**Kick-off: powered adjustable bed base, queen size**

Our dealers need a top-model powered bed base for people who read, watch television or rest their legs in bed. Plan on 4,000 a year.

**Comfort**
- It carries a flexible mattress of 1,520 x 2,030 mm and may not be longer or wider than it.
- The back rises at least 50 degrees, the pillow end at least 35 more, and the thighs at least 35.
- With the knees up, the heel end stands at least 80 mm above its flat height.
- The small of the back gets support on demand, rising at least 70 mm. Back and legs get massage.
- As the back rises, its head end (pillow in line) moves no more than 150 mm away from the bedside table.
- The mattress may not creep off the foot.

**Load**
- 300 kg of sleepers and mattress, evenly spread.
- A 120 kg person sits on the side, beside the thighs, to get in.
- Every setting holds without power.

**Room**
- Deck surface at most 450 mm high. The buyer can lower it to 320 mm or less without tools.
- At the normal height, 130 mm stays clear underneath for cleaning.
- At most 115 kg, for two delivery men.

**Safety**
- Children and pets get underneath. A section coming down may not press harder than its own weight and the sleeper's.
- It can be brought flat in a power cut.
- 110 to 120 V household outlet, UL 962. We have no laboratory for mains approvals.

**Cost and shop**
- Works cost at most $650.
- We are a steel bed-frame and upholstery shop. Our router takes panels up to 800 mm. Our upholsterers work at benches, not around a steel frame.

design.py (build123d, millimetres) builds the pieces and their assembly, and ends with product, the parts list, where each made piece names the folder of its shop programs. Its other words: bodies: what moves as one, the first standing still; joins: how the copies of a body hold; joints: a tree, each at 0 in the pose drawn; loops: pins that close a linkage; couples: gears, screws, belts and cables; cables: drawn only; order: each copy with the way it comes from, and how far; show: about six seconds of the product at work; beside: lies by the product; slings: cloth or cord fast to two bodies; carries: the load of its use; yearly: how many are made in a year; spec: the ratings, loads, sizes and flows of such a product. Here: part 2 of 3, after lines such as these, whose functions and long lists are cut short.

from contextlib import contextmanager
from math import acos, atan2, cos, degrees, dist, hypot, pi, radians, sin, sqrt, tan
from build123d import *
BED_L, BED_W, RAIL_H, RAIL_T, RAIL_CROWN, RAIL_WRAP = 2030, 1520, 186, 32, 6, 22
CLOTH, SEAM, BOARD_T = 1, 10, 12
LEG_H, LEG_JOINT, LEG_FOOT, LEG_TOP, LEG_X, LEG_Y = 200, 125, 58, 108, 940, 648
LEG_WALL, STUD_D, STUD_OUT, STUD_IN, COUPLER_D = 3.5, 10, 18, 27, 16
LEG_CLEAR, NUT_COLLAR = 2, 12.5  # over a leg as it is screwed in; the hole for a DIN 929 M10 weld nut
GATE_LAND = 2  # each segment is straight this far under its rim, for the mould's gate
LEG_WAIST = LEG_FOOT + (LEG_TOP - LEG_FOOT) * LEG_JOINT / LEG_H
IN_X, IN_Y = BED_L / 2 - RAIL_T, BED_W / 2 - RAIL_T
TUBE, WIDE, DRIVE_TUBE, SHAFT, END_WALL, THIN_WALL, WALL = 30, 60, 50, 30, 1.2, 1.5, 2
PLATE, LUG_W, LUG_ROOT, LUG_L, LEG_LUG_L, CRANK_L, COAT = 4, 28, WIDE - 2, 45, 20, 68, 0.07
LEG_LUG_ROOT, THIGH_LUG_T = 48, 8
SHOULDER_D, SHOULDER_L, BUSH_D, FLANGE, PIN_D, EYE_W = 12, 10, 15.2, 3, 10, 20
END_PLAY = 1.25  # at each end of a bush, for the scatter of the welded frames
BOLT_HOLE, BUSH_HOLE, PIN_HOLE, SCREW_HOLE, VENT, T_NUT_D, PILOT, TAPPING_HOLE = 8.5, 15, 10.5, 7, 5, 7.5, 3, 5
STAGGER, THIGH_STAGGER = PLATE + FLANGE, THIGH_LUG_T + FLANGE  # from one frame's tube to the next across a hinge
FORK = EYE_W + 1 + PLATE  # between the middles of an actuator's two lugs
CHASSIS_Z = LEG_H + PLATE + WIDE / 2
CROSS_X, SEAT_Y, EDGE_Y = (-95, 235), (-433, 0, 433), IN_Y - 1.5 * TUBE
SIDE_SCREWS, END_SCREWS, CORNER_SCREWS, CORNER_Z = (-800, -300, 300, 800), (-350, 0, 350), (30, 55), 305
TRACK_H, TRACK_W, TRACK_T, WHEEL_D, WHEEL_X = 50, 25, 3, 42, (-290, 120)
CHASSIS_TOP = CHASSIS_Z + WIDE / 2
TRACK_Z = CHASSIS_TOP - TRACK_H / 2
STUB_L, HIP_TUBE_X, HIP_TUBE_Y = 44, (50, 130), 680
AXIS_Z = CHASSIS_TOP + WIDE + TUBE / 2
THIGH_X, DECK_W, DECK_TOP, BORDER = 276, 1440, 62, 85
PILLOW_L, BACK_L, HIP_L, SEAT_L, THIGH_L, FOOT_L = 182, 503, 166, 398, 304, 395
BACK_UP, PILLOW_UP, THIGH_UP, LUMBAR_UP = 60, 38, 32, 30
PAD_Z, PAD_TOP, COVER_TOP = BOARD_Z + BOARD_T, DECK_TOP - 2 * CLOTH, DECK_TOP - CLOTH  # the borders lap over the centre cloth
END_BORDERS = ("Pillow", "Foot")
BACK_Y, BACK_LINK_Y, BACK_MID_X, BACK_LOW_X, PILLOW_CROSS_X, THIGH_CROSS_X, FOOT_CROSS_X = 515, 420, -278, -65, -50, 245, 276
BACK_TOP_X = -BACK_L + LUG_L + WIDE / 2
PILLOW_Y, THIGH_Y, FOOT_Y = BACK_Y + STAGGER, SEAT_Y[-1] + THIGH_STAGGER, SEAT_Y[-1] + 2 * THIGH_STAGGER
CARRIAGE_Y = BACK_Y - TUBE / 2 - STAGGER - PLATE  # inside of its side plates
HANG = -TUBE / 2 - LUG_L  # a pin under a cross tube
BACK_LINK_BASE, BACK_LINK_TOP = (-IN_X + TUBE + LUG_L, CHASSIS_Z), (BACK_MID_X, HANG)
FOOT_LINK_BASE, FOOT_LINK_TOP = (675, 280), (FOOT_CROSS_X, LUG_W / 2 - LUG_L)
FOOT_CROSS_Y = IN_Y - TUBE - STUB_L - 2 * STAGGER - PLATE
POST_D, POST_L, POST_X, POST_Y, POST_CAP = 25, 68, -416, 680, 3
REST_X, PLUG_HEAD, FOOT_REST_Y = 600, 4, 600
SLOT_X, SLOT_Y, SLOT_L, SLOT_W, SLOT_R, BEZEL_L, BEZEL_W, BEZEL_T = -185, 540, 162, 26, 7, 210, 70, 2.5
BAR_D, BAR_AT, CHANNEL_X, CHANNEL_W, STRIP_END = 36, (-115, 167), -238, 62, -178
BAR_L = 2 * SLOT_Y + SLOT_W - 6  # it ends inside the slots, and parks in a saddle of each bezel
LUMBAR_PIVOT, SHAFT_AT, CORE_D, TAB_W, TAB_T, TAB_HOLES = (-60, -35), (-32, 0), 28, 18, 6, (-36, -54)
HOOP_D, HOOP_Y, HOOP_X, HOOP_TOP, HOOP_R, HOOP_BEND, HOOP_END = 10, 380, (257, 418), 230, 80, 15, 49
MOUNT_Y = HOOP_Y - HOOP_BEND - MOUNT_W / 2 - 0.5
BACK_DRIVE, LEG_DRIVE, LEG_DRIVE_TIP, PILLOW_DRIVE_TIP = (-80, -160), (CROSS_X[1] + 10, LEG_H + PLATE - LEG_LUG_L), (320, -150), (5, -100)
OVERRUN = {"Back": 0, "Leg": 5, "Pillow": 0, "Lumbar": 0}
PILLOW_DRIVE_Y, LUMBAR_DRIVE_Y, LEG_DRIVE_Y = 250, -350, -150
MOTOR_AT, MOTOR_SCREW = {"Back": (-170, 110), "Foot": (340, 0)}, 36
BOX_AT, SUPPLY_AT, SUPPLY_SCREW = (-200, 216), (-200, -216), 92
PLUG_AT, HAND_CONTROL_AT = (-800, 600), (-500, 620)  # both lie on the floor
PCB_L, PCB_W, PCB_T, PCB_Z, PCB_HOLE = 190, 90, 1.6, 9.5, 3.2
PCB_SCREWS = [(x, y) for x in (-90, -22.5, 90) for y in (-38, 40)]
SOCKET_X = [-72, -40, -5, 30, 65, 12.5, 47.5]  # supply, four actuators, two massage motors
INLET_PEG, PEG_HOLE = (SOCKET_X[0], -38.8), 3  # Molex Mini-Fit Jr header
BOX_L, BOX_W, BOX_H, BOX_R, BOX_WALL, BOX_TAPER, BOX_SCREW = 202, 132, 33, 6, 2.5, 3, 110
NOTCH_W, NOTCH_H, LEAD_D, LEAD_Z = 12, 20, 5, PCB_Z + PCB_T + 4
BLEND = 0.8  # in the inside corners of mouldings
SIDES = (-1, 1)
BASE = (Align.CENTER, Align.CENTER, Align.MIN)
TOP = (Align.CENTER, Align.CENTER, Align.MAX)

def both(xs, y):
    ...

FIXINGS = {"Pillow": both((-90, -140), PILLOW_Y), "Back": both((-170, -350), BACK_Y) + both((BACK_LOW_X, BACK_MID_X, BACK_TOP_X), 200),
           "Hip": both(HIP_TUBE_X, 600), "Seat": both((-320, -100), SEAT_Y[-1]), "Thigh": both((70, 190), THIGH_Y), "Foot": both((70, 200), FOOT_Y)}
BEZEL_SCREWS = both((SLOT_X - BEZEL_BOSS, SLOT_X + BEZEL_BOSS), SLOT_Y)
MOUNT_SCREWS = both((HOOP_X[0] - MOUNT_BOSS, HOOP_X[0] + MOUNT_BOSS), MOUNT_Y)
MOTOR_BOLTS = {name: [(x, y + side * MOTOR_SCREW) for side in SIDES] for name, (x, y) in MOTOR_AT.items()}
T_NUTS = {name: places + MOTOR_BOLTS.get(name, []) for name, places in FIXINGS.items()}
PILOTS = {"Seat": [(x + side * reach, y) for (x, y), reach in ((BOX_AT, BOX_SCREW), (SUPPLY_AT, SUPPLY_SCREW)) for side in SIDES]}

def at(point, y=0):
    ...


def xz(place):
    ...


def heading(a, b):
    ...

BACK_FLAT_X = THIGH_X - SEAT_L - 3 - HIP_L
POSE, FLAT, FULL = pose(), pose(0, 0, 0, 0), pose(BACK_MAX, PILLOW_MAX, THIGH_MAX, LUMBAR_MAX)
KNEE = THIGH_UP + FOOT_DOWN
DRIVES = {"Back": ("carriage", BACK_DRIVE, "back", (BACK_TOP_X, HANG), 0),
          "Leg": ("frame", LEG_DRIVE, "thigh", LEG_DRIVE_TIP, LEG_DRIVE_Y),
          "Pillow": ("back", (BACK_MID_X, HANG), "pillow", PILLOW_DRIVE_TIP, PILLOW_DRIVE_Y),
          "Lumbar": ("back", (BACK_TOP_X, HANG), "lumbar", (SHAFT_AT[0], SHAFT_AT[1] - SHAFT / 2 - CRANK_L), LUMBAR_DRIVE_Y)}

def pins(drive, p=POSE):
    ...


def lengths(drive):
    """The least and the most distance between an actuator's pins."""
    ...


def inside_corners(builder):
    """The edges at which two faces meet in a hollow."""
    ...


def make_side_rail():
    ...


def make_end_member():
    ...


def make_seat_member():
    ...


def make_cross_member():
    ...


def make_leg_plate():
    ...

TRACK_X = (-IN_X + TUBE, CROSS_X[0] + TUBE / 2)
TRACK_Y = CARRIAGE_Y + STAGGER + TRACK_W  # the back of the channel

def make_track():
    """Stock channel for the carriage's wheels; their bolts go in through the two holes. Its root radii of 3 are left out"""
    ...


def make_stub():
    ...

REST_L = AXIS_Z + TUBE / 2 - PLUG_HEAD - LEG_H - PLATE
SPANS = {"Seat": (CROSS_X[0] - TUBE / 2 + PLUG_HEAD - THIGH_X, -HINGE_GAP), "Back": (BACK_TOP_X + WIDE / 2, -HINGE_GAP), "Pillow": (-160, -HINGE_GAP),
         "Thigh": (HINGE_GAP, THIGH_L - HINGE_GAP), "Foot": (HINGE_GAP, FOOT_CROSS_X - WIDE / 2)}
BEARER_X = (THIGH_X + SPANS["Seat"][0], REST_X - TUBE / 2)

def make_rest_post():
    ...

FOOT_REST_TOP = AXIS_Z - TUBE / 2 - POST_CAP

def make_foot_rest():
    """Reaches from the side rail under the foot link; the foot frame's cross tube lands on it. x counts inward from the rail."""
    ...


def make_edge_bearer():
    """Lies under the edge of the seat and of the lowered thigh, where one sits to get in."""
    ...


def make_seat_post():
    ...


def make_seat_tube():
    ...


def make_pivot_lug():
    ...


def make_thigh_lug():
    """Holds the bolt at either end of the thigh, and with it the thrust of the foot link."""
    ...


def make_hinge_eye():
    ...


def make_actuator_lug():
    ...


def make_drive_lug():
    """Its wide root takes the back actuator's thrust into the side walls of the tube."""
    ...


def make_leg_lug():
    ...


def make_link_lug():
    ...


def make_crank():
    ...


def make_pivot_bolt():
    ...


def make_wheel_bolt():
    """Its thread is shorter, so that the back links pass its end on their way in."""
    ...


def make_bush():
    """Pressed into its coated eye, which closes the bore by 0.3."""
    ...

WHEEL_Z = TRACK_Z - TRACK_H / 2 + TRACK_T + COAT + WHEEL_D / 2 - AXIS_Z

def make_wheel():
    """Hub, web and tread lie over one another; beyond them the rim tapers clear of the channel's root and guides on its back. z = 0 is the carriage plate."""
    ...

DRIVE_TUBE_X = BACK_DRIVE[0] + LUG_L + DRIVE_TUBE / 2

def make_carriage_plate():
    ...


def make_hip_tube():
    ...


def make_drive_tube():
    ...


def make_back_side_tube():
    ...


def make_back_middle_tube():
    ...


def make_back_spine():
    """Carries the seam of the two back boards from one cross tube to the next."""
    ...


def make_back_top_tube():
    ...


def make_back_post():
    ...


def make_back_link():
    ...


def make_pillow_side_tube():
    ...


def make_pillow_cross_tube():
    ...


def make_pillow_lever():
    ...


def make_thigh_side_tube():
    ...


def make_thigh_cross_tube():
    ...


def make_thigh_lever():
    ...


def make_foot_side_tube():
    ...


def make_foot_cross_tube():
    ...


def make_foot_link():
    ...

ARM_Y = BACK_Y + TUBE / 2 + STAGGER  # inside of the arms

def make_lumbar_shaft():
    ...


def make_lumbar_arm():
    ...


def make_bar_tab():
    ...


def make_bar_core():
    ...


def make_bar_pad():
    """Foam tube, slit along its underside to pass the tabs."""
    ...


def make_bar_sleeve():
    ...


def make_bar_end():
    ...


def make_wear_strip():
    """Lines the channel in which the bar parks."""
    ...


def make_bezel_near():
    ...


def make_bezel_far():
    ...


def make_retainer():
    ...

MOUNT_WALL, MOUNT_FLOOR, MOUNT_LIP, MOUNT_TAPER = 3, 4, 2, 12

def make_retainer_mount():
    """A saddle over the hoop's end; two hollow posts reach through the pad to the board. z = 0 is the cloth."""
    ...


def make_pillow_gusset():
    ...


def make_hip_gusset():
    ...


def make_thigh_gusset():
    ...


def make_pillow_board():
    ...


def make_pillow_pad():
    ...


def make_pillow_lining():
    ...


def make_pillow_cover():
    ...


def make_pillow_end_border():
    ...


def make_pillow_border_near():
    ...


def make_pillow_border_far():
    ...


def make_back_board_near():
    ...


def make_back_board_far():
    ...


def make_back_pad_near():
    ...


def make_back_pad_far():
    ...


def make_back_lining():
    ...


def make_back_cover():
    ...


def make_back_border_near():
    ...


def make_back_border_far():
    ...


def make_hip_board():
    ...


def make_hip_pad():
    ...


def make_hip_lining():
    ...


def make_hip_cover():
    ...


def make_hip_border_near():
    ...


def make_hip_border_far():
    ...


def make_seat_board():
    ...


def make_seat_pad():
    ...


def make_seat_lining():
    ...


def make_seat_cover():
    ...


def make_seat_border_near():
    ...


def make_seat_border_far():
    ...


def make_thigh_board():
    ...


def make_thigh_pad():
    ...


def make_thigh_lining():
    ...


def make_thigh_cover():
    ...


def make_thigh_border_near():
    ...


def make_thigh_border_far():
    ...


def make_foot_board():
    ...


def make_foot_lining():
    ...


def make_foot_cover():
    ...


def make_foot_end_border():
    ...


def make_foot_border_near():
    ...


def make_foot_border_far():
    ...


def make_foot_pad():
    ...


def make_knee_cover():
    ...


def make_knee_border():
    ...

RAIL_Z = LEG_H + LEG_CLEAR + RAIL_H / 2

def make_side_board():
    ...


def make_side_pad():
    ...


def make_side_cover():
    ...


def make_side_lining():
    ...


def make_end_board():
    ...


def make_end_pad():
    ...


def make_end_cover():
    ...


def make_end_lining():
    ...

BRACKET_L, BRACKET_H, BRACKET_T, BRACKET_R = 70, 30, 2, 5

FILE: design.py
def make_corner_bracket():
    with BuildPart() as part:
        with BuildSketch():
            with BuildLine():
                FilletPolyline((BRACKET_L, BRACKET_T / 2), (BRACKET_T / 2, BRACKET_T / 2), (BRACKET_T / 2, BRACKET_L), radius=1.5 * BRACKET_T)
            trace(line_width=BRACKET_T)
        extrude(amount=BRACKET_H / 2, both=True)
        fillet([e for e in part.edges() if max(e.center().X, e.center().Y) > BRACKET_L - 1 and e.length < BRACKET_T + 1], BRACKET_R)
        with Locations(*[Pos(x, 0, 0) * Rot(90, 0, 0) for x in CORNER_SCREWS], *[Pos(0, y, 0) * Rot(0, 90, 0) for y in CORNER_SCREWS]):
            Hole(TAPPING_HOLE / 2)
    return part.part

# ---- Legs
def leg_segment(bottom, top, height, boss_d):
    """A tapered square cup with a middle boss and four ribs."""
    with BuildPart() as part:
        with BuildSketch():
            RectangleRounded(bottom, bottom, 4)
        with BuildSketch(Plane.XY.offset(height - GATE_LAND)):
            RectangleRounded(top, top, 4)
        loft()
        extrude(part.faces().sort_by(Axis.Z)[-1], amount=GATE_LAND)
        chamfer(part.edges().group_by(Axis.Z)[0], 0.8)
        floor = bottom + (top - bottom) * LEG_WALL / height - 2 * LEG_WALL
        with BuildPart(mode=Mode.SUBTRACT):
            with BuildSketch(Plane.XY.offset(LEG_WALL)):
                RectangleRounded(floor, floor, 1.5)
            with BuildSketch(Plane.XY.offset(height)):
                RectangleRounded(top - 2 * LEG_WALL, top - 2 * LEG_WALL, 1.5)
            loft()
            Cone(boss_d / 2 + height / 100, boss_d / 2, height, align=BASE, mode=Mode.SUBTRACT)
            for plane in (Plane.XZ, Plane.YZ):
                with BuildSketch(plane):
                    Trapezoid(1 + height / 55, height - 3, 89.48, align=(Align.CENTER, Align.MIN))
                extrude(amount=top, both=True, mode=Mode.SUBTRACT)
        fillet(inside_corners(part), BLEND)
    return part.part


def make_lower_leg():
    with BuildPart() as part:
        add(leg_segment(LEG_FOOT, LEG_WAIST, LEG_JOINT, STUD_D + 7))
        Cone(7.5, 5.7, LEG_JOINT - STUD_IN - 2.5, align=BASE, mode=Mode.SUBTRACT)
        with Locations((0, 0, LEG_JOINT)):
            Cylinder(STUD_D / 2, STUD_IN, align=TOP, mode=Mode.SUBTRACT)
    return part.part


def make_upper_leg():
    with BuildPart() as part:
        add(leg_segment(LEG_WAIST, LEG_TOP, LEG_H - LEG_JOINT, COUPLER_D + 5))
        Hole(COUPLER_D / 2)
    return part.part


# ---- Control box: z = 0 lies against the seat.
def ears():
    with BuildSketch(mode=Mode.PRIVATE) as shape:
        RectangleRounded(2 * BOX_SCREW + 18, 30, 8)
        with GridLocations(2 * BOX_SCREW, 0, 2, 1):
            Circle(TAPPING_HOLE / 2, mode=Mode.SUBTRACT)
    return shape.sketch


def make_control_base():
    with BuildPart() as part:
        with BuildSketch():
            RectangleRounded(BOX_L, BOX_W, BOX_R)
            add(ears())
        extrude(amount=BOX_WALL)
        with BuildSketch(Plane.XY.offset(BOX_WALL)):  # rim that locates the cover
            RectangleRounded(BOX_L - 2 * (BOX_WALL + BLEND), BOX_W - 2 * (BOX_WALL + BLEND), 3)
            offset(amount=-1.5, mode=Mode.SUBTRACT)
        extrude(amount=2.5)
        with Locations(*[(x, y, BOX_WALL) for x, y in PCB_SCREWS]):
            Cone(3.2, 3, PCB_Z - BOX_WALL, align=BASE)
        fillet(inside_corners(part), BLEND)
        with Locations(*[(x, y, PCB_Z) for x, y in PCB_SCREWS]):
            Hole(1.15, PCB_Z - 1)
    return part.part


def make_control_cover():
    """z = 0 is its rim. The notches close over the grommets of the leads."""
    with BuildPart() as part:
        with BuildSketch():
            RectangleRounded(BOX_L, BOX_W, BOX_R)
        extrude(amount=BOX_H, taper=BOX_TAPER)
        fillet(part.edges().group_by(Axis.Z)[-1], 4)
        extrude(ears(), amount=BOX_WALL)
        fillet(inside_corners(part), BLEND)
        with BuildPart(mode=Mode.SUBTRACT) as room:
            with BuildSketch():
                RectangleRounded(BOX_L - 2 * BOX_WALL, BOX_W - 2 * BOX_WALL, BOX_R - BOX_WALL)
            extrude(amount=BOX_H - BOX_WALL, taper=BOX_TAPER)
            fillet(room.edges().group_by(Axis.Z)[-1], 4 - BOX_WALL)
        with BuildSketch(Plane.XZ.offset(BOX_W / 2 - 5)):
            with Locations(*[(x, 0) for x in SOCKET_X]):
                Trapezoid(NOTCH_W, NOTCH_H, 87, align=(Align.CENTER, Align.MIN))
        extrude(amount=10, mode=Mode.SUBTRACT)
    return part.part


def make_control_board():
    with BuildPart() as part:
        with BuildSketch():
            Rectangle(PCB_L, PCB_W)
            with Locations(*PCB_SCREWS):
                Circle(PCB_HOLE / 2, mode=Mode.SUBTRACT)
            with Locations(INLET_PEG):
                Circle(PEG_HOLE / 2, mode=Mode.SUBTRACT)
        extrude(amount=PCB_T)
    return part.part


# ---- Bought units
# Actuators: rod diameter, where the gear case starts, its length and height, and the rod's flat end.
# Run right out, each rod keeps two diameters or more in its guide tube
EYE_HOLE = 10.1
FRAME_SIZE = {"Back": (30, 28, 55, 70, 25), "Leg": (30, 45, 70, 70, 45), "Pillow": (20, 28, 55, 50, 25), "Lumbar": (20, 28, 55, 50, 25)}


def actuator(drive):
    """Rear eye, gear case, motor and guide tube, along x from the rear pin."""
    rod, start, long, high, flat = FRAME_SIZE[drive]
    reach = round(lengths(drive)[0]) - OVERRUN[drive] - flat - 6
    with BuildPart() as part:
        with BuildSketch(Plane.XZ):
            SlotCenterPoint((start / 2, 0), (0, 0), 24)
            Circle(EYE_HOLE / 2, mode=Mode.SUBTRACT)
        extrude(amount=EYE_W / 2, both=True)
        with BuildSketch(Plane.XZ):
            with Locations((start + long / 2, 0)):
                RectangleRounded(long, high, 12)
        extrude(amount=rod, both=True)
        with Locations(Pos(start + long / 2, rod, 0) * Rot(-90, 0, 0)):
            Cylinder(0.36 * high, 1.5 * high, align=BASE)
        with BuildSketch(Plane.YZ.offset(start + long)):
            RectangleRounded(rod + 10, rod + 10, 8)
            Circle(rod / 2 + 0.1, mode=Mode.SUBTRACT)
        extrude(amount=reach - start - long)
    return part.part


def rod(drive):
    """The actuator's bright push tube, with its pin at the origin."""
    (d, start, long, high, flat), over = FRAME_SIZE[drive], OVERRUN[drive]
    with BuildPart() as part:
        with BuildSketch(Plane.YZ.offset(-flat)):
            Circle(d / 2)
        extrude(amount=start + long + flat + over - lengths(drive)[0])
        with BuildSketch(Plane.XZ):
            SlotCenterPoint((over - (flat - 10) / 2, 0), (2 * over, 0), 22)
            with Locations((over, 0)):
                SlotOverall(EYE_HOLE + 2 * over, EYE_HOLE, mode=Mode.SUBTRACT)
        extrude(amount=EYE_W / 2, both=True)
    return part.part


FOOT_T = 3  # of the massage motors and the supply


def make_massage_motor():
    with BuildPart() as part:
        with BuildSketch():
            RectangleRounded(56, 2 * MOTOR_SCREW + 20, 6)
            with GridLocations(0, 2 * MOTOR_SCREW, 1, 2):
                Circle(SCREW_HOLE / 2, mode=Mode.SUBTRACT)
        extrude(amount=FOOT_T)
        Box(36, 44, 20, align=BASE)
        with Locations(Pos(0, 0, 31) * Rot(90, 0, 0)):
            Cylinder(23, 48)
            Cylinder(6, 54)
    return part.part


def make_power_supply():
    """The lid on its underside covers two 9 V cells, which lower the bed in a power cut."""
    with BuildPart() as part:
        with BuildSketch():
            RectangleRounded(2 * SUPPLY_SCREW + 18, 40, 6)
            with GridLocations(2 * SUPPLY_SCREW, 0, 2, 1):
                Circle(TAPPING_HOLE / 2, mode=Mode.SUBTRACT)
        extrude(amount=FOOT_T)
        with BuildSketch():
            RectangleRounded(165, 68, 8)
        extrude(amount=40)
        with BuildSketch(Plane.XY.offset(40)):
            with Locations((45, 0)):
                RectangleRounded(60, 58, 4)
        extrude(amount=1.5)
    return part.part


def make_cord_grommet():
    """Moulded onto a lead behind its plug. Its flanges take the cover's wall between them; y = 0 is the wall's outside."""
    with BuildPart() as part:
        with BuildSketch(Plane.XZ):
            Trapezoid(NOTCH_W, NOTCH_H, 87, align=(Align.CENTER, Align.MIN))
        extrude(amount=-BOX_WALL)
        for y, width, thick in ((-1.5, NOTCH_W + 2, 1.5), (0, NOTCH_W - 3, 3.7), (3.7, NOTCH_W + 2, 1.5)):
            with Locations((0, y, 3)):
                Box(width, thick, NOTCH_H - 3, align=(Align.CENTER, Align.MIN, Align.MIN))
        with Locations(Pos(0, 0, LEAD_Z - BOX_WALL) * Rot(90, 0, 0)):
            Hole(LEAD_D / 2)
    return part.part


def make_mains_plug():
    """NEMA 1-15P."""
    with BuildPart() as part:
        Box(30, 24, 16, align=BASE)
        fillet(part.edges(), 4)
        with Locations(*[(-23, side * 6.35, 8) for side in SIDES]):
            Box(17, 1.5, 6.35)
    return part.part


def make_hand_control():
    """A pair of keys for each actuator, and one for the massage."""
    with BuildPart() as part:
        Box(150, 50, 18, align=BASE)
        fillet(part.edges(), 6)
        with Locations((0, 0, 18)):
            with GridLocations(24, 20, 5, 2):
                Cylinder(6.5, 3)
    return part.part


def screw(d, length, head_d, head_h, point=0.6):
    with BuildPart() as part:
        Cylinder(d / 2, length, align=TOP)
        chamfer(part.edges().sort_by(Axis.Z)[0], point)
        Cylinder(head_d / 2, head_h, align=BASE)
        fillet(part.edges().sort_by(Axis.Z)[-1], head_h / 3)
    return part.part


def nut(d, across_flats, height, collar=0):
    with BuildPart() as part:
        with BuildSketch():
            RegularPolygon(across_flats / 2, 6, major_radius=False)
        extrude(amount=height)
        Cylinder(0.46 * across_flats, height + collar, align=BASE)
        Hole(d / 2)
    return part.part


def make_weld_nut():
    with BuildPart() as part:
        add(nut(STUD_D, 17, 8))
        Cylinder(NUT_COLLAR / 2 - 0.1, 1.15, align=TOP)
        Hole(STUD_D / 2)
    return part.part


def make_board_bolt():
    with BuildPart() as part:
        add(screw(6, 16, 10, 3.3))
        Cylinder(6.8, 1.2, align=BASE)
        with BuildSketch(Plane.XY.offset(3.3)):
            RegularPolygon(2, 6, major_radius=False)  # ISO 2936 key
        extrude(amount=-2.1, mode=Mode.SUBTRACT)
    return part.part


def make_t_nut():
    """Its four prongs are driven into the plywood and keep it from turning; they are left out"""
    with BuildPart() as part:
        Cylinder(9.5, 1.5, align=BASE)
        Cylinder(T_NUT_D / 2, 9, align=TOP)
        Hole(3)
    return part.part


PIN_GRIP = FORK + PLATE + 0.6


def make_clevis_pin():
    with BuildPart() as part:
        Cylinder(8, 3, align=BASE)
        Cylinder(PIN_D / 2, PIN_GRIP + 4.4, align=TOP)
        chamfer(part.edges().sort_by(Axis.Z)[0], 0.8)
        with BuildSketch(Plane.XY.offset(-PIN_GRIP)):
            Circle(PIN_D / 2)
            Circle(4, mode=Mode.SUBTRACT)  # DIN 6799 groove
        extrude(amount=-1.05, mode=Mode.SUBTRACT)
    return part.part


def make_clip():
    with BuildPart() as part:
        with BuildSketch():
            Circle(8)
            Circle(4, mode=Mode.SUBTRACT)
            Rectangle(10, 6.6, align=(Align.MIN, Align.CENTER), mode=Mode.SUBTRACT)
        extrude(amount=1)
    return part.part


def make_post_cap():
    with BuildPart() as part:
        with Locations((0, 0, -POST_CAP)):
            Cylinder(POST_D / 2 + 2, 12, align=BASE)
        fillet(part.edges().sort_by(Axis.Z)[0], 2)
        Cylinder(POST_D / 2 - 0.2, 12, align=BASE, mode=Mode.SUBTRACT)
    return part.part


def make_rest_cap():
    with BuildPart() as part:
        with Locations((0, 0, POST_CAP)):
            Box(TUBE + 4, PLATE + 4, 14, align=TOP)
        fillet(part.edges().group_by(Axis.Z)[-1], 1.5)
        Box(TUBE - 0.4, PLATE - 0.3, 14, align=TOP, mode=Mode.SUBTRACT)
    return part.part


def tube_plug(width, wall):
    """Its ribs stand 0.5 proud and fold over in the tube; drawn as they sit"""
    with BuildPart() as part:
        with BuildSketch():
            RectangleRounded(TUBE, width, 2 * wall)
        extrude(amount=PLUG_HEAD)
        with BuildSketch():
            RectangleRounded(TUBE - 2 * wall, width - 2 * wall, wall)
        extrude(amount=-12)
    return part.part


def make_leg_stud():
    """Knurled where the leg is moulded round it, as is the coupler; both are drawn plain"""
    with BuildPart() as part:
        Cylinder(STUD_D / 2, STUD_IN + STUD_OUT, align=TOP)
    return part.part


def make_leg_coupler():
    with BuildPart() as part:
        Cylinder(COUPLER_D / 2, LEG_H - LEG_JOINT, align=TOP)
        Cylinder(STUD_D / 2, STUD_OUT, align=BASE)
        with Locations((0, 0, LEG_JOINT - LEG_H)):
            Cylinder(STUD_D / 2, STUD_OUT + 6, align=BASE, mode=Mode.SUBTRACT)
    return part.part


# ---- Where every copy goes, in the order of assembly
PLACES, BODIES, JOINS, ORDER = {}, {"frame": []}, [], []

ACROSS, UPRIGHT, UNDER = Rot(0, 0, 90), Rot(0, -90, 0), Rot(180, 0, 0)
UP, DOWN, HEADWARD, FOOTWARD = (0, 0, 1), (0, 0, -1), (-1, 0, 0), (1, 0, 0)
HAND = {-1: "near", 1: "far"}
SEAT = Pos(THIGH_X, 0, AXIS_Z)


def standing(point, y, angle=0):
    """A plate on edge, its x turned up by the angle."""
    return at(point, y) * Rot(0, -angle, 0) * Rot(90, 0, 0)


def facing(point, y, side):
    """A round piece with its z toward that side."""
    return at(point, y) * Rot(-90 * side, 0, 0)


def turned(place, way):
    return [round(v, 4) for v in (place * Pos(way)).position - place.position]


def step(copy, way, travel, drop):
    """It comes in a straight line, after it has been lifted into the frame by drop."""
    move = {"path": [[round(v * travel, 1) for v in way], [0, 0, -drop]]} if drop else {"from": way, "travel": travel}
    return {"put": [copy], **move}


def fit(piece, body, place, way=None, travel=70, drop=0, **joins):
    """One more copy on a body. It comes from that way of the body, or else along its own z."""
    PLACES.setdefault(piece, []).append(POSE[body] * place)
    copy = f"{piece}-{len(PLACES[piece])}"
    BODIES.setdefault(body, []).append(copy)
    ORDER.append(step(copy, turned(POSE[body], way) if way else turned(POSE[body] * place, UP), travel, drop))
    JOINS.extend([copy, other, how] for how, others in joins.items() for other in ([others] if isinstance(others, str) else others))
    return copy


@contextmanager
def aside(name, body, way, travel=300, drop=0):
    """What is fitted inside is built on the bench, and put on as one."""
    first = len(ORDER)
    yield
    ORDER[first:] = [{"group": name, "steps": ORDER[first:]}, step("@" + name, turned(POSE[body], way), travel, drop)]

def side_tube_name(section):
    return "Seat tube" if section == "Seat" else f"{section} side tube"


def fit_side_tube(section, body, y, origin=Location(), **joins):
    return fit(side_tube_name(section), body, origin * Pos(sum(SPANS[section]) / 2, y, 0), UP, **joins)


def fit_plugs(tubes, body, length, ends=SIDES, piece="Tube plug"):
    for tube in tubes:
        name, number = tube.split("-")
        place = POSE[body].inverse() * PLACES[name][int(number) - 1]
        for end in ends:
            fit(piece, body, place * Pos(end * length / 2, 0, 0) * Rot(0, 90 * end, 0), travel=15, press=tube)


def plug_side_tubes(section, body, ends=SIDES):
    start, end = SPANS[section]
    fit_plugs([copy for copy in BODIES[body] if copy.startswith(side_tube_name(section))], body, end - start, ends)


def fit_fork(piece, body, point, y, angle, tube):
    for side in SIDES:
        fit(piece, body, standing(point, y + side * FORK / 2, angle), turned(Rot(0, -angle, 0), HEADWARD), weld=tube)


def fit_bush(body, point, face, side, eye):
    fit("Bush", body, facing(point, face + side * END_PLAY, side), (0, -side, 0), 15, press=eye)


def fit_bolt(body, point, face, side, bolt="Pivot bolt", lug=PLATE):
    fit(bolt, body, facing(point, face, side), travel=50)
    fit("Lock nut", body, facing(point, face - side * lug, -side), travel=15)


def outside(y):
    """The outer face of a lug that is welded outside a side tube."""
    return y + TUBE / 2 + PLATE


LUG_OFFSET, THIGH_LUG_OFFSET = TUBE / 2 + PLATE / 2, TUBE / 2 + THIGH_LUG_T / 2
BACK_LINK_FACE = BACK_LINK_Y - FLANGE - PLATE / 2
FOOT_LINK_Y = FOOT_CROSS_Y + STAGGER + PLATE / 2
FOOT_LINK_FACE = FOOT_LINK_Y + PLATE / 2 + FLANGE
STUBS = [(BACK_FLAT_X + POST_X, AXIS_Z - TUBE - POST_L - POST_CAP), (FOOT_LINK_BASE[0], CHASSIS_TOP - TUBE / 2)]
FOOT_REST_X = THIGH_X + THIGH_L + FOOT_CROSS_X


def fit_chassis():
    """MIG welded in a jig; the nuts are projection welded.
    Every weldment is powder coated before its plugs, caps, bushes or foam go on"""
    ends = [fit("End member", "frame", Pos(side * (IN_X - TUBE / 2), 0, CHASSIS_Z) * Rot(0, 0, -90 * side), UP) for side in SIDES]
    cross = fit("Cross member", "frame", Pos(CROSS_X[1], 0, CHASSIS_Z) * ACROSS, UP)
    bearers = []
    for side in SIDES:
        rail = fit("Side rail", "frame", Pos(0, side * (IN_Y - TUBE / 2), CHASSIS_Z) * Rot(0, 0, 90 - 90 * side), (0, side, 0), weld=ends + [cross])
        for end, member in zip(SIDES, ends):
            leg = Pos(end * LEG_X, side * LEG_Y, LEG_H + PLATE / 2)
            with aside(f"leg plate {end} {side}", "frame", DOWN, 70):
                leg_plate = fit("Leg plate", "frame", leg * Rot(90 - 90 * side, 90 - 90 * end, 0), DOWN, weld=[rail, member])
                fit("Weld nut", "frame", leg * Pos(0, 0, PLATE / 2) * Rot(0, 0, 30), weld=leg_plate)
        bearers += [rail, fit("Track", "frame", Pos(TRACK_X[0], side * TRACK_Y, TRACK_Z) * Rot(90 * side, 0, 0), UP, weld=ends[0])]
        stubs = [fit("Stub", "frame", Pos(x, side * (IN_Y - TUBE - STUB_L / 2), z) * Rot(0, 0, -90 * side), UP, weld=rail) for x, z in STUBS]
        fit("Pivot lug", "frame", standing(FOOT_LINK_BASE, side * (FOOT_LINK_FACE + PLATE / 2), -90), UP, weld=stubs[1])
        fit("Link lug", "frame", standing(BACK_LINK_BASE, side * (BACK_LINK_FACE - PLATE / 2), 180), FOOTWARD, weld=ends[0])
        fit("Rest post", "frame", Pos(REST_X, side * EDGE_Y, LEG_H + PLATE + REST_L / 2) * UPRIGHT, UP, weld=rail)
        fit("Foot rest", "frame", Pos(FOOT_REST_X, side * (IN_Y - TUBE), 0) * Rot(0, 0, -90 * side) * Rot(90, 0, 0), UP, weld=rail)
    fit_fork("Leg lug", "frame", LEG_DRIVE, LEG_DRIVE_Y, 90, cross)
    member = fit("Seat member", "frame", Pos(CROSS_X[0], 0, CHASSIS_TOP + WIDE / 2) * ACROSS, UP, weld=bearers)
    for y in SEAT_Y:
        post = fit("Seat post", "frame", Pos(CROSS_X[1], y, CHASSIS_TOP + WIDE / 2) * UPRIGHT, UP, weld=cross)
        tube = fit_side_tube("Seat", "frame", y, SEAT, weld=[member, post])
        if y:
            fit("Thigh lug", "frame", SEAT * standing((0, 0), y + y / abs(y) * THIGH_LUG_OFFSET, 180), UP, weld=tube)
    for k, side in enumerate(SIDES, 1):
        post = fit("Seat post", "frame", Pos(CROSS_X[1], side * EDGE_Y, CHASSIS_TOP + WIDE / 2) * UPRIGHT, UP, weld=cross)
        fit("Edge bearer", "frame", Pos(sum(BEARER_X) / 2, side * EDGE_Y, AXIS_Z), UP, weld=[member, post, f"Rest post-{k}"])
    fit_plugs(["Edge bearer-1", "Edge bearer-2"], "frame", BEARER_X[1] - BEARER_X[0], [-1])
    fit_plugs(["Rest post-1", "Rest post-2"], "frame", REST_L, [1])
    fit_plugs(["Stub-1", "Stub-3"], "frame", STUB_L, [1])
    plug_side_tubes("Seat", "frame")
    for k, side in enumerate(SIDES, 1):
        fit("Rest cap", "frame", Pos(FOOT_REST_X, side * FOOT_REST_Y, FOOT_REST_TOP) * ACROSS, press=f"Foot rest-{k}")


WHEELS = {f"{HAND[side]} {end} wheel": (x, side) for side in SIDES for end, x in zip(("head", "foot"), WHEEL_X)}


def fit_carriage():
    for wheel, (x, side) in WHEELS.items():
        POSE[wheel] = POSE["carriage"]
        fit("Wheel", wheel, facing((x, WHEEL_Z), side * (CARRIAGE_Y + PLATE), side), (0, -side, 0))
    with aside("carriage", "carriage", UP):
        tubes = [fit("Hip tube", "carriage", Pos(x, 0, 0) * ACROSS, UP) for x in HIP_TUBE_X]
        drive = fit("Drive tube", "carriage", Pos(DRIVE_TUBE_X, 0, BACK_DRIVE[1]) * ACROSS, DOWN)
        for side in SIDES:
            fit("Carriage plate", "carriage", standing((0, 0), side * (CARRIAGE_Y + PLATE / 2)), (0, side, 0), weld=tubes + [drive])
        fit_fork("Drive lug", "carriage", BACK_DRIVE, 0, 0, drive)
        fit_plugs(tubes, "carriage", 2 * HIP_TUBE_Y)
    for x, side in WHEELS.values():
        fit_bolt("carriage", (x, WHEEL_Z), side * (CARRIAGE_Y + PLATE), side, "Wheel bolt")


def fit_back():
    with aside("back frame", "back", HEADWARD):
        top = fit("Back top tube", "back", Pos(BACK_TOP_X, 0, 0) * ACROSS, UP)
        middle, low = [fit("Back middle tube", "back", Pos(x, 0, 0) * ACROSS, UP) for x in (BACK_MID_X, BACK_LOW_X)]
        fit("Back spine", "back", Pos((BACK_MID_X + BACK_LOW_X) / 2, 0, 0), UP, weld=[middle, low])
        eyes = {}
        for side in SIDES:
            tube = fit_side_tube("Back", "back", side * BACK_Y, weld=[top, middle, low])
            eyes[side] = fit("Hinge eye", "back", standing((0, 0), side * (BACK_Y - LUG_OFFSET), 180), UP, weld=tube)
            fit("Pivot lug", "back", standing((-BACK_L, 0), side * (BACK_Y + LUG_OFFSET)), HEADWARD, weld=top)
            fit("Pivot lug", "back", standing(LUMBAR_PIVOT, side * (BACK_Y + LUG_OFFSET), 90), DOWN, weld=tube)
            fit("Pivot lug", "back", standing(BACK_LINK_TOP, side * (BACK_LINK_FACE - PLATE / 2), 90), DOWN, weld=middle)
            fit("Back post", "back", Pos(POST_X, side * POST_Y, -TUBE / 2 - POST_L / 2), DOWN, weld=top)
        for drive, lug, tube in (("Back", "Drive lug", top), ("Lumbar", "Drive lug", top), ("Pillow", "Actuator lug", middle)):
            fit_fork(lug, "back", (BACK_TOP_X if tube == top else BACK_MID_X, HANG), DRIVES[drive][4], 90, tube)
        fit_plugs([top], "back", 2 * POST_Y + TUBE, piece="Wide plug")
        plug_side_tubes("Back", "back", [1])
        for k, side in enumerate(SIDES):
            fit_bush("back", (0, 0), side * (CARRIAGE_Y + PLATE), side, eyes[side])
            fit("Post cap", "back", Pos(POST_X, side * POST_Y, -TUBE / 2 - POST_L), DOWN, press=f"Back post-{k + 1}")
        fit_lumbar_shaft()
    for side in SIDES:
        fit_bolt("carriage", (0, 0), side * (CARRIAGE_Y + PLATE), side)


def fit_lumbar_shaft():
    with aside("lumbar shaft", "back", DOWN, 220):
        shaft = fit("Lumbar shaft", "lumbar", at(SHAFT_AT) * ACROSS, UP)
        arms = [fit("Lumbar arm", "lumbar", standing((0, 0), side * (ARM_Y + PLATE / 2)), (0, side, 0), weld=shaft) for side in SIDES]
        fit_fork("Crank", "lumbar", DRIVES["Lumbar"][3], LUMBAR_DRIVE_Y, 90, shaft)
        for side, arm in zip(SIDES, arms):
            fit_bush("lumbar", (0, 0), side * outside(BACK_Y), side, arm)
    for side in SIDES:
        fit_bolt("back", LUMBAR_PIVOT, side * outside(BACK_Y), side)


def fit_frame(section, cross_x, y, host, hinge):
    """The pillow, thigh or foot frame, and the bolts that hinge it to the frame before it."""
    body, way = section.lower(), HEADWARD if section == "Pillow" else FOOTWARD
    with aside(f"{body} frame", body, way):
        cross, eyes = fit(f"{section} cross tube", body, Pos(cross_x, 0, 0) * ACROSS, UP), {}
        for side in SIDES:
            tube = fit_side_tube(section, body, side * y, weld=cross)
            eyes[side] = fit("Hinge eye", body, standing((0, 0), side * (y + LUG_OFFSET), 90 - 90 * way[0]), UP, weld=tube)
            if section == "Thigh":
                fit("Thigh lug", body, standing((THIGH_L, 0), side * (y + THIGH_LUG_OFFSET), 180), UP, weld=tube)
                fit("Thigh lever", body, standing((0, 0), LEG_DRIVE_Y + side * FORK / 2), DOWN, weld=cross)
            if section == "Foot":
                fit("Link lug", body, standing(FOOT_LINK_TOP, side * (FOOT_CROSS_Y + PLATE / 2), 90), DOWN, weld=cross)
            if section == "Pillow":
                fit("Pillow lever", body, standing((0, 0), PILLOW_DRIVE_Y + side * FORK / 2), DOWN, weld=cross)
        plug_side_tubes(section, body, [-1] if section == "Foot" else SIDES)
        for side in SIDES:
            fit_bush(body, (0, 0), side * outside(y - STAGGER), side, eyes[side])
    for side in SIDES:
        fit_bolt(host, hinge, side * outside(y - STAGGER), side, lug=PLATE if section == "Pillow" else THIGH_LUG_T)


def fit_link(section, base, top, y, side, base_side):
    """A link from the chassis to the back or foot frame; the bolts' heads lie toward base_side and side."""
    frame, body = section.lower(), f"{HAND[side]} {section.lower()} link"
    tip = xz(POSE[frame] * at(top))
    POSE[body] = at(base) * Rot(0, -heading(base, tip), 0)
    faces = [y - way * (PLATE / 2 + FLANGE) for way in (base_side, side)]
    way, travel = ((0, side, 0), 45) if section == "Back" else (DOWN, 35)
    with aside(body, body, way, travel, 500):
        tube = fit(f"{section} link", body, standing((0, 0), y), UP)
        fit_bush(body, (0, 0), faces[0], base_side, tube)
        fit_bush(body, (dist(base, tip), 0), faces[1], side, tube)
    fit_bolt("frame", base, faces[0], base_side)
    fit_bolt(frame, top, faces[1], side)


def fit_actuator(drive):
    rear, a, front, b, y = DRIVES[drive]
    start, tip = pins(drive)
    case, push = f"{drive.lower()} actuator", f"{drive.lower()} rod"
    POSE[case] = POSE[push] = at(start, y) * Rot(0, -heading(start, tip), 0)
    fit(f"{drive} actuator", case, Location(), UP if drive in ("Back", "Pillow") else DOWN, 60, 700 * (drive == "Back"))
    fit(f"{drive} rod", push, Pos(dist(start, tip), 0, 0))
    ORDER[-2]["put"] += ORDER.pop()["put"]
    for body, point in ((rear, a), (front, b)):
        fit("Clevis pin", body, facing(point, y - (FORK + PLATE) / 2, -1), travel=40)
        fit("Clip", body, facing(point, y - (FORK + PLATE) / 2 + PIN_GRIP, 1), HEADWARD, 15)


def fit_under(piece, body, origin, place, fastener, screws):
    fit(piece, body, origin * Pos(*place, TUBE / 2) * UNDER, DOWN)
    for point in screws:
        fit(fastener, body, origin * Pos(*point, TUBE / 2 - FOOT_T) * UNDER)


BOX = SEAT * Pos(*BOX_AT, TUBE / 2) * Rot(0, 180, 0)


def fit_control_box():
    with aside("control box", "frame", DOWN):
        fit("Control base", "frame", BOX)
        fit("Control board", "frame", BOX * Pos(0, 0, PCB_Z))
        for point in PCB_SCREWS:
            fit("Board screw", "frame", BOX * Pos(*point, PCB_Z + PCB_T))
        for x in SOCKET_X:  # each comes on its lead, which is plugged in here
            fit("Cord grommet", "frame", BOX * Pos(x, -BOX_W / 2, BOX_WALL))
        fit("Control cover", "frame", BOX * Pos(0, 0, BOX_WALL))
    for point in PILOTS["Seat"][:2]:
        fit("Tapping screw", "frame", SEAT * Pos(*point, TUBE / 2 - 2 * BOX_WALL) * UNDER)


CARRIERS = {"Pillow": ("pillow", Location()), "Back": ("back", Location()), "Hip": ("carriage", Location()),
            "Seat": ("frame", SEAT), "Thigh": ("thigh", Location()), "Foot": ("foot", Location())}


def fit_section(section, way):
    """Board, foam and cloths. The foam is glued. The cloths of three sections are sewn into one cover first, which is drawn over it
    and stapled under the boards with the linings; here they go on one by one, and glue stands for the staples"""
    body, origin = CARRIERS[section]
    with aside(f"{section.lower()} section", body, way):
        halves = [" near", " far"] if section == "Back" else [""]
        boards = [fit(f"{section} board{half}", body, origin) for half in halves]
        for x, y in T_NUTS[section]:
            fit("T-nut", body, origin * Pos(x, y, PAD_Z), press=boards[-1 if y > 0 else 0])
        pads = [fit(f"{section} pad{half}", body, origin, glue=wood) for half, wood in zip(halves, boards)]
        strip = [fit("Wear strip", body, origin, glue=boards)] if section == "Back" else []
        fit(f"{section} lining", body, origin, DOWN, glue=boards)
        centre = fit(f"{section} cover", body, origin, (0, 1, 0), DECK_W, glue=pads, sew=strip)
        borders = [fit(f"{section} border {HAND[side]}", body, origin, (0, side, 0), 100, glue=wood, sew=centre) for side, wood in zip(SIDES, 2 * boards)]
        if section in END_BORDERS:
            fit(f"{section} end border", body, origin, FOOTWARD if section == "Foot" else HEADWARD, 100, sew=[centre] + borders)
        if section == "Back":
            for side in SIDES:
                fit(f"Bezel {HAND[side]}", body, Pos(SLOT_X, side * SLOT_Y, COVER_TOP))
            for point in BEZEL_SCREWS:
                fit("Bezel screw", body, Pos(*point, TUBE / 2) * UNDER)


def fit_gusset(fold, body, place, sections):
    cloths = [f"{section} {cloth}-1" for section in sections for cloth in ("cover", "border near", "border far")]
    fit(f"{fold} gusset", body, place, sew=cloths)


def fit_knee():
    knee = Pos(THIGH_L, 0, 0) * Rot(0, KNEE / 2, 0)
    centre = fit("Knee cover", "thigh", knee, sew=["Thigh cover-1", "Foot cover-1"])
    for side in SIDES:
        fit("Knee border", "thigh", knee * Rot(0, 0, 90 - 90 * side), sew=[centre, f"Thigh border {HAND[side]}-1", f"Foot border {HAND[side]}-1"])


def fit_deck():
    """Each half is upholstered on the bench, laid on its frames and bolted from below."""
    with aside("head deck", "back", UP):
        for section, way in (("Back", UP), ("Pillow", (-0.6, 0, 0.8)), ("Hip", (0.8, 0, 0.6))):
            fit_section(section, way)
        fit_gusset("Pillow", "back", Pos(-BACK_L, 0, 0) * Rot(0, PILLOW_UP / 2, 0), ("Pillow", "Back"))
        fit_gusset("Hip", "carriage", Rot(0, BACK_UP / 2, 0), ("Back", "Hip"))
    with aside("foot deck", "frame", UP):
        for section, way in (("Seat", UP), ("Thigh", (0.6, 0, 0.8)), ("Foot", UP)):
            fit_section(section, way)
        fit_gusset("Thigh", "frame", SEAT * Rot(0, -THIGH_UP / 2, 0), ("Seat", "Thigh"))
        fit_knee()
    for section, (body, origin) in CARRIERS.items():
        for x, y in FIXINGS[section]:
            wall = WALL if (section, x) == ("Back", BACK_TOP_X) else THIN_WALL
            fit("Board bolt, nylon patch", body, origin * Pos(x, y, TUBE / 2 - wall) * UNDER, travel=50)


def fit_lumbar_bar():
    bar = facing(BAR_AT, 0, -1)
    with aside("lumbar bar", "lumbar", UP):
        core = fit("Bar core", "lumbar", bar, UP)
        for side in SIDES:
            fit("Bar tab", "lumbar", standing(BAR_AT, side * (ARM_Y + PLATE + TAB_T / 2)), DOWN, weld=core)
        foam = fit("Bar pad", "lumbar", bar, travel=BAR_L, glue=core)
        sleeve = fit("Bar sleeve", "lumbar", bar, travel=BAR_L, glue=foam)
        for side in SIDES:
            fit("Bar end", "lumbar", facing(BAR_AT, side * (BAR_L / 2 - CLOTH), side), sew=sleeve)
    for side in SIDES:
        for drop in TAB_HOLES:
            fit("Tab screw, nylon patch", "lumbar", facing((BAR_AT[0], BAR_AT[1] + drop), side * ARM_Y, -side), travel=15)


def fit_retainer():
    POSE["retainer"] = POSE["foot"]
    fit("Retainer", "retainer", Location())
    for side in SIDES:
        fit("Retainer mount", "foot", Pos(HOOP_X[0], side * MOUNT_Y, COVER_TOP) * Rot(0, 0, 90 - 90 * side))
    for point in MOUNT_SCREWS:
        fit("Tapping screw", "foot", Pos(*point, PAD_Z + MOUNT_FLOOR))

def fit_surround():
    for turn, kind, out, screws in ((0, "End", IN_X, END_SCREWS), (90, "Side", IN_Y, SIDE_SCREWS), (180, "End", IN_X, END_SCREWS), (270, "Side", IN_Y, SIDE_SCREWS)):
        rail, way = Rot(0, 0, turn) * Pos(out, 0, RAIL_Z), turned(Rot(0, 0, turn), FOOTWARD)
        seats = [rail * Pos(0, y, CHASSIS_Z - RAIL_Z) for y in screws]
        with aside(f"rail {turn}", "frame", way):
            wood = fit(f"{kind} board", "frame", rail)
            for seat in seats:
                fit("T-nut", "frame", seat * Pos(CLOTH + BOARD_T, 0, 0) * Rot(0, 90, 0), press=wood)
            foam = fit(f"{kind} pad", "frame", rail, way, glue=wood)
            fit(f"{kind} cover", "frame", rail, turned(rail, (0, 1, 0)), BED_L, glue=[wood, foam])
            fit(f"{kind} lining", "frame", rail, turned(rail, HEADWARD), glue=wood)
        for seat in seats:
            fit("Board bolt, nylon patch", "frame", seat * Pos(-END_WALL if kind == "End" else -THIN_WALL, 0, 0) * UPRIGHT, travel=50)
    for turn, x, y in ((0, -1, -1), (90, 1, -1), (180, 1, 1), (270, -1, 1)):
        corner = Pos(x * IN_X, y * IN_Y, CORNER_Z) * Rot(0, 0, turn)
        fit("Corner bracket", "frame", corner, UP, 120)
        for along in CORNER_SCREWS:
            fit("Bracket screw", "frame", corner * facing((along, 0), BRACKET_T, 1), travel=20)
            fit("Bracket screw", "frame", corner * Pos(BRACKET_T, along, 0) * Rot(0, 90, 0), travel=20)

def fit_legs():
    for x, y in both((-LEG_X, LEG_X), LEG_Y):
        with aside(f"upper leg {x} {y}", "frame", DOWN, 40):
            upper = fit("Upper leg", "frame", Pos(x, y, LEG_JOINT))
            fit("Leg coupler", "frame", Pos(x, y, LEG_H), overmould=upper)
        with aside(f"lower leg {x} {y}", "frame", DOWN, 40):
            lower = fit("Lower leg", "frame", Pos(x, y, 0))
            fit("Leg stud", "frame", Pos(x, y, LEG_JOINT + STUD_OUT), overmould=lower)


fit_chassis()
fit_carriage()
fit_back()
fit_frame("Pillow", PILLOW_CROSS_X, PILLOW_Y, "back", (-BACK_L, 0))
fit_frame("Thigh", THIGH_CROSS_X, THIGH_Y, "frame", (THIGH_X, AXIS_Z))
fit_frame("Foot", FOOT_CROSS_X, FOOT_Y, "thigh", (THIGH_L, 0))
for side in SIDES:
    fit_link("Back", BACK_LINK_BASE, BACK_LINK_TOP, side * BACK_LINK_Y, side, side)
    fit_link("Foot", FOOT_LINK_BASE, FOOT_LINK_TOP, side * FOOT_LINK_Y, side, -side)
fit_deck()
fit_lumbar_bar()
fit_retainer()
for section, place in MOTOR_AT.items():
    fit_under("Massage motor", section.lower(), Location(), place, "Board bolt, nylon patch", MOTOR_BOLTS[section])
fit_under("Power supply", "frame", SEAT, SUPPLY_AT, "Tapping screw", PILOTS["Seat"][2:])
for drive in DRIVES:
    fit_actuator(drive)
fit_control_box()
fit_surround()
fit_legs()
fit("Mains plug", "frame", Pos(*PLUG_AT))
fit("Hand control", "frame", Pos(*HAND_CONTROL_AT))


def placed(piece, shape):
    return [place * shape for place in PLACES[piece]]


if __name__ == "__main__":
    assembly = Compound(children=[
        *placed("End member", make_end_member()),  # End member
        *placed("Cross member", make_cross_member()),  # Cross member
        *placed("Side rail", make_side_rail()),  # Side rail
        *placed("Leg plate", make_leg_plate()),  # Leg plate
        *placed("Weld nut", make_weld_nut()),  # Weld nut
        *placed("Track", make_track()),  # Track
        *placed("Stub", make_stub()),  # Stub
        *placed("Link lug", make_link_lug()),  # Link lug
        *placed("Drive lug", make_drive_lug()),  # Drive lug
        *placed("Foot rest", make_foot_rest()),  # Foot rest
        *placed("Rest cap", make_rest_cap()),  # Rest cap
        *placed("Pivot lug", make_pivot_lug()),  # Pivot lug
        *placed("Thigh lug", make_thigh_lug()),  # Thigh lug
        *placed("Rest post", make_rest_post()),  # Rest post
        *placed("Actuator lug", make_actuator_lug()),  # Actuator lug
        *placed("Seat member", make_seat_member()),  # Seat member
        *placed("Leg lug", make_leg_lug()),  # Leg lug
        *placed("Edge bearer", make_edge_bearer()),  # Edge bearer
        *placed("Seat post", make_seat_post()),  # Seat post
        *placed("Seat tube", make_seat_tube()),  # Seat tube
        *placed("Tube plug", tube_plug(TUBE, THIN_WALL)),  # Tube plug
        *placed("Wide plug", tube_plug(WIDE, WALL)),  # Wide plug
        *placed("Wheel", make_wheel()),  # Wheel
        *placed("Hip tube", make_hip_tube()),  # Hip tube
        *placed("Drive tube", make_drive_tube()),  # Drive tube
        *placed("Carriage plate", make_carriage_plate()),  # Carriage plate
        *placed("Wheel bolt", make_wheel_bolt()),  # Wheel bolt
        *placed("Pivot bolt", make_pivot_bolt()),  # Pivot bolt
        *placed("Lock nut", nut(8, 13, 6.8, 2.4)),  # Lock nut
        *placed("Back top tube", make_back_top_tube()),  # Back top tube
        *placed("Back middle tube", make_back_middle_tube()),  # Back middle tube
        *placed("Back spine", make_back_spine()),  # Back spine
        *placed("Back side tube", make_back_side_tube()),  # Back side tube
        *placed("Hinge eye", make_hinge_eye()),  # Hinge eye
        *placed("Back post", make_back_post()),  # Back post
        *placed("Bush", make_bush()),  # Bush
        *placed("Post cap", make_post_cap()),  # Post cap
        *placed("Lumbar shaft", make_lumbar_shaft()),  # Lumbar shaft
        *placed("Lumbar arm", make_lumbar_arm()),  # Lumbar arm
        *placed("Crank", make_crank()),  # Crank
        *placed("Pillow cross tube", make_pillow_cross_tube()),  # Pillow cross tube
        *placed("Pillow side tube", make_pillow_side_tube()),  # Pillow side tube
        *placed("Thigh cross tube", make_thigh_cross_tube()),  # Thigh cross tube
        *placed("Thigh side tube", make_thigh_side_tube()),  # Thigh side tube
        *placed("Pillow lever", make_pillow_lever()),  # Pillow lever
        *placed("Thigh lever", make_thigh_lever()),  # Thigh lever
        *placed("Foot cross tube", make_foot_cross_tube()),  # Foot cross tube
        *placed("Foot side tube", make_foot_side_tube()),  # Foot side tube
        *placed("Back link", make_back_link()),  # Back link
        *placed("Foot link", make_foot_link()),  # Foot link
        *placed("Back board near", make_back_board_near()),  # Back board near
        *placed("Back board far", make_back_board_far()),  # Back board far
        *placed("T-nut", make_t_nut()),  # T-nut
        *placed("Back pad near", make_back_pad_near()),  # Back pad near
        *placed("Back pad far", make_back_pad_far()),  # Back pad far
        *placed("Back lining", make_back_lining()),  # Back lining
        *placed("Back cover", make_back_cover()),  # Back cover
        *placed("Pillow gusset", make_pillow_gusset()),  # Pillow gusset
        *placed("Hip gusset", make_hip_gusset()),  # Hip gusset
        *placed("Thigh gusset", make_thigh_gusset()),  # Thigh gusset
        *placed("Back border near", make_back_border_near()),  # Back border near
        *placed("Back border far", make_back_border_far()),  # Back border far
        *placed("Wear strip", make_wear_strip()),  # Wear strip
        *placed("Bezel near", make_bezel_near()),  # Bezel near
        *placed("Bezel far", make_bezel_far()),  # Bezel far
        *placed("Bezel screw", screw(4.2, 45, 8, 3.5, 1.6)),  # Bezel screw
        *placed("Board bolt, nylon patch", make_board_bolt()),  # Board bolt, nylon patch
        *placed("Pillow board", make_pillow_board()),  # Pillow board
        *placed("Pillow pad", make_pillow_pad()),  # Pillow pad
        *placed("Pillow lining", make_pillow_lining()),  # Pillow lining
        *placed("Pillow cover", make_pillow_cover()),  # Pillow cover
        *placed("Pillow end border", make_pillow_end_border()),  # Pillow end border
        *placed("Pillow border near", make_pillow_border_near()),  # Pillow border near
        *placed("Pillow border far", make_pillow_border_far()),  # Pillow border far
        *placed("Hip board", make_hip_board()),  # Hip board
        *placed("Hip pad", make_hip_pad()),  # Hip pad
        *placed("Hip lining", make_hip_lining()),  # Hip lining
        *placed("Hip cover", make_hip_cover()),  # Hip cover
        *placed("Hip border near", make_hip_border_near()),  # Hip border near
        *placed("Hip border far", make_hip_border_far()),  # Hip border far
        *placed("Seat board", make_seat_board()),  # Seat board
        *placed("Seat pad", make_seat_pad()),  # Seat pad
        *placed("Seat lining", make_seat_lining()),  # Seat lining
        *placed("Seat cover", make_seat_cover()),  # Seat cover
        *placed("Seat border near", make_seat_border_near()),  # Seat border near
        *placed("Seat border far", make_seat_border_far()),  # Seat border far
        *placed("Thigh board", make_thigh_board()),  # Thigh board
        *placed("Thigh pad", make_thigh_pad()),  # Thigh pad
        *placed("Thigh lining", make_thigh_lining()),  # Thigh lining
        *placed("Thigh cover", make_thigh_cover()),  # Thigh cover
        *placed("Thigh border near", make_thigh_border_near()),  # Thigh border near
        *placed("Thigh border far", make_thigh_border_far()),  # Thigh border far
        *placed("Foot board", make_foot_board()),  # Foot board
        *placed("Foot pad", make_foot_pad()),  # Foot pad
        *placed("Foot lining", make_foot_lining()),  # Foot lining
        *placed("Foot cover", make_foot_cover()),  # Foot cover
        *placed("Foot end border", make_foot_end_border()),  # Foot end border
        *placed("Foot border near", make_foot_border_near()),  # Foot border near
        *placed("Foot border far", make_foot_border_far()),  # Foot border far
        *placed("Knee cover", make_knee_cover()),  # Knee cover
        *placed("Knee border", make_knee_border()),  # Knee border
        *placed("Bar core", make_bar_core()),  # Bar core
        *placed("Bar tab", make_bar_tab()),  # Bar tab
        *placed("Bar pad", make_bar_pad()),  # Bar pad
        *placed("Bar sleeve", make_bar_sleeve()),  # Bar sleeve
        *placed("Bar end", make_bar_end()),  # Bar end
        *placed("Tab screw, nylon patch", screw(6, 10, 10.5, 3.3)),  # Tab screw, nylon patch
        *placed("Retainer", make_retainer()),  # Retainer
        *placed("Retainer mount", make_retainer_mount()),  # Retainer mount
        *placed("Tapping screw", screw(4.2, 16, 8, 3.5, 1.6)),  # Tapping screw
        *placed("Massage motor", make_massage_motor()),  # Massage motor
        *placed("Control base", make_control_base()),  # Control base
        *placed("Control board", make_control_board()),  # Control board
        *placed("Board screw", screw(2.9, 9.5, 5.5, 2.4, 1.1)),  # Board screw
        *placed("Cord grommet", make_cord_grommet()),  # Cord grommet
        *placed("Control cover", make_control_cover()),  # Control cover
        *placed("Power supply", make_power_supply()),  # Power supply
        *placed("Back actuator", actuator("Back")),  # Back actuator
        *placed("Back rod", rod("Back")),  # Back rod
        *placed("Clevis pin", make_clevis_pin()),  # Clevis pin
        *placed("Clip", make_clip()),  # Clip
        *placed("Leg actuator", actuator("Leg")),  # Leg actuator
        *placed("Leg rod", rod("Leg")),  # Leg rod
        *placed("Pillow actuator", actuator("Pillow")),  # Pillow actuator
        *placed("Pillow rod", rod("Pillow")),  # Pillow rod
        *placed("Lumbar actuator", actuator("Lumbar")),  # Lumbar actuator
        *placed("Lumbar rod", rod("Lumbar")),  # Lumbar rod
        *placed("End board", make_end_board()),  # End board
        *placed("End pad", make_end_pad()),  # End pad
        *placed("End cover", make_end_cover()),  # End cover
        *placed("End lining", make_end_lining()),  # End lining
        *placed("Side board", make_side_board()),  # Side board
        *placed("Side pad", make_side_pad()),  # Side pad
        *placed("Side cover", make_side_cover()),  # Side cover
        *placed("Side lining", make_side_lining()),  # Side lining
        *placed("Corner bracket", make_corner_bracket()),  # Corner bracket
        *placed("Bracket screw", screw(4.2, 13, 8, 3.5, 1.6)),  # Bracket screw
        *placed("Upper leg", make_upper_leg()),  # Upper leg
        *placed("Leg coupler", make_leg_coupler()),  # Leg coupler
        *placed("Lower leg", make_lower_leg()),  # Lower leg
        *placed("Leg stud", make_leg_stud()),  # Leg stud
        *placed("Mains plug", make_mains_plug()),  # Mains plug
        *placed("Hand control", make_hand_control()),  # Hand control
    ])

GREY, DARK = "#626264 fabric", "#38383a fabric"
STEEL = ["Side rail", "End member", "Seat member", "Cross member", "Track", "Stub", "Rest post", "Seat post", "Edge bearer", "Back spine", "Back post",
         "Back link", "Foot link", "Lumbar shaft", "Bar core"]
PLATES = ["Leg plate", "Foot rest", "Pivot lug", "Thigh lug", "Link lug", "Hinge eye", "Actuator lug", "Drive lug", "Leg lug", "Crank", "Carriage plate", "Pillow lever",
          "Thigh lever", "Lumbar arm", "Bar tab"]


def named(*words):
    return [piece for piece in PLACES if set(words) & set(piece.split())]


def made(pieces, material, finish):
    return {piece: {"folder": piece.lower().replace(" ", "_"), "material": material, "finish": finish} for piece in pieces}


def bought(name, finish, material, grams, **more):
    return {"bought": name, "finish": finish, "material": material, "grams": grams, **more}


def thread(male, d, pitch, start, end):
    return {"male": male, "d": d, "pitch": pitch, "from": [0, 0, start], "to": [0, 0, end]}
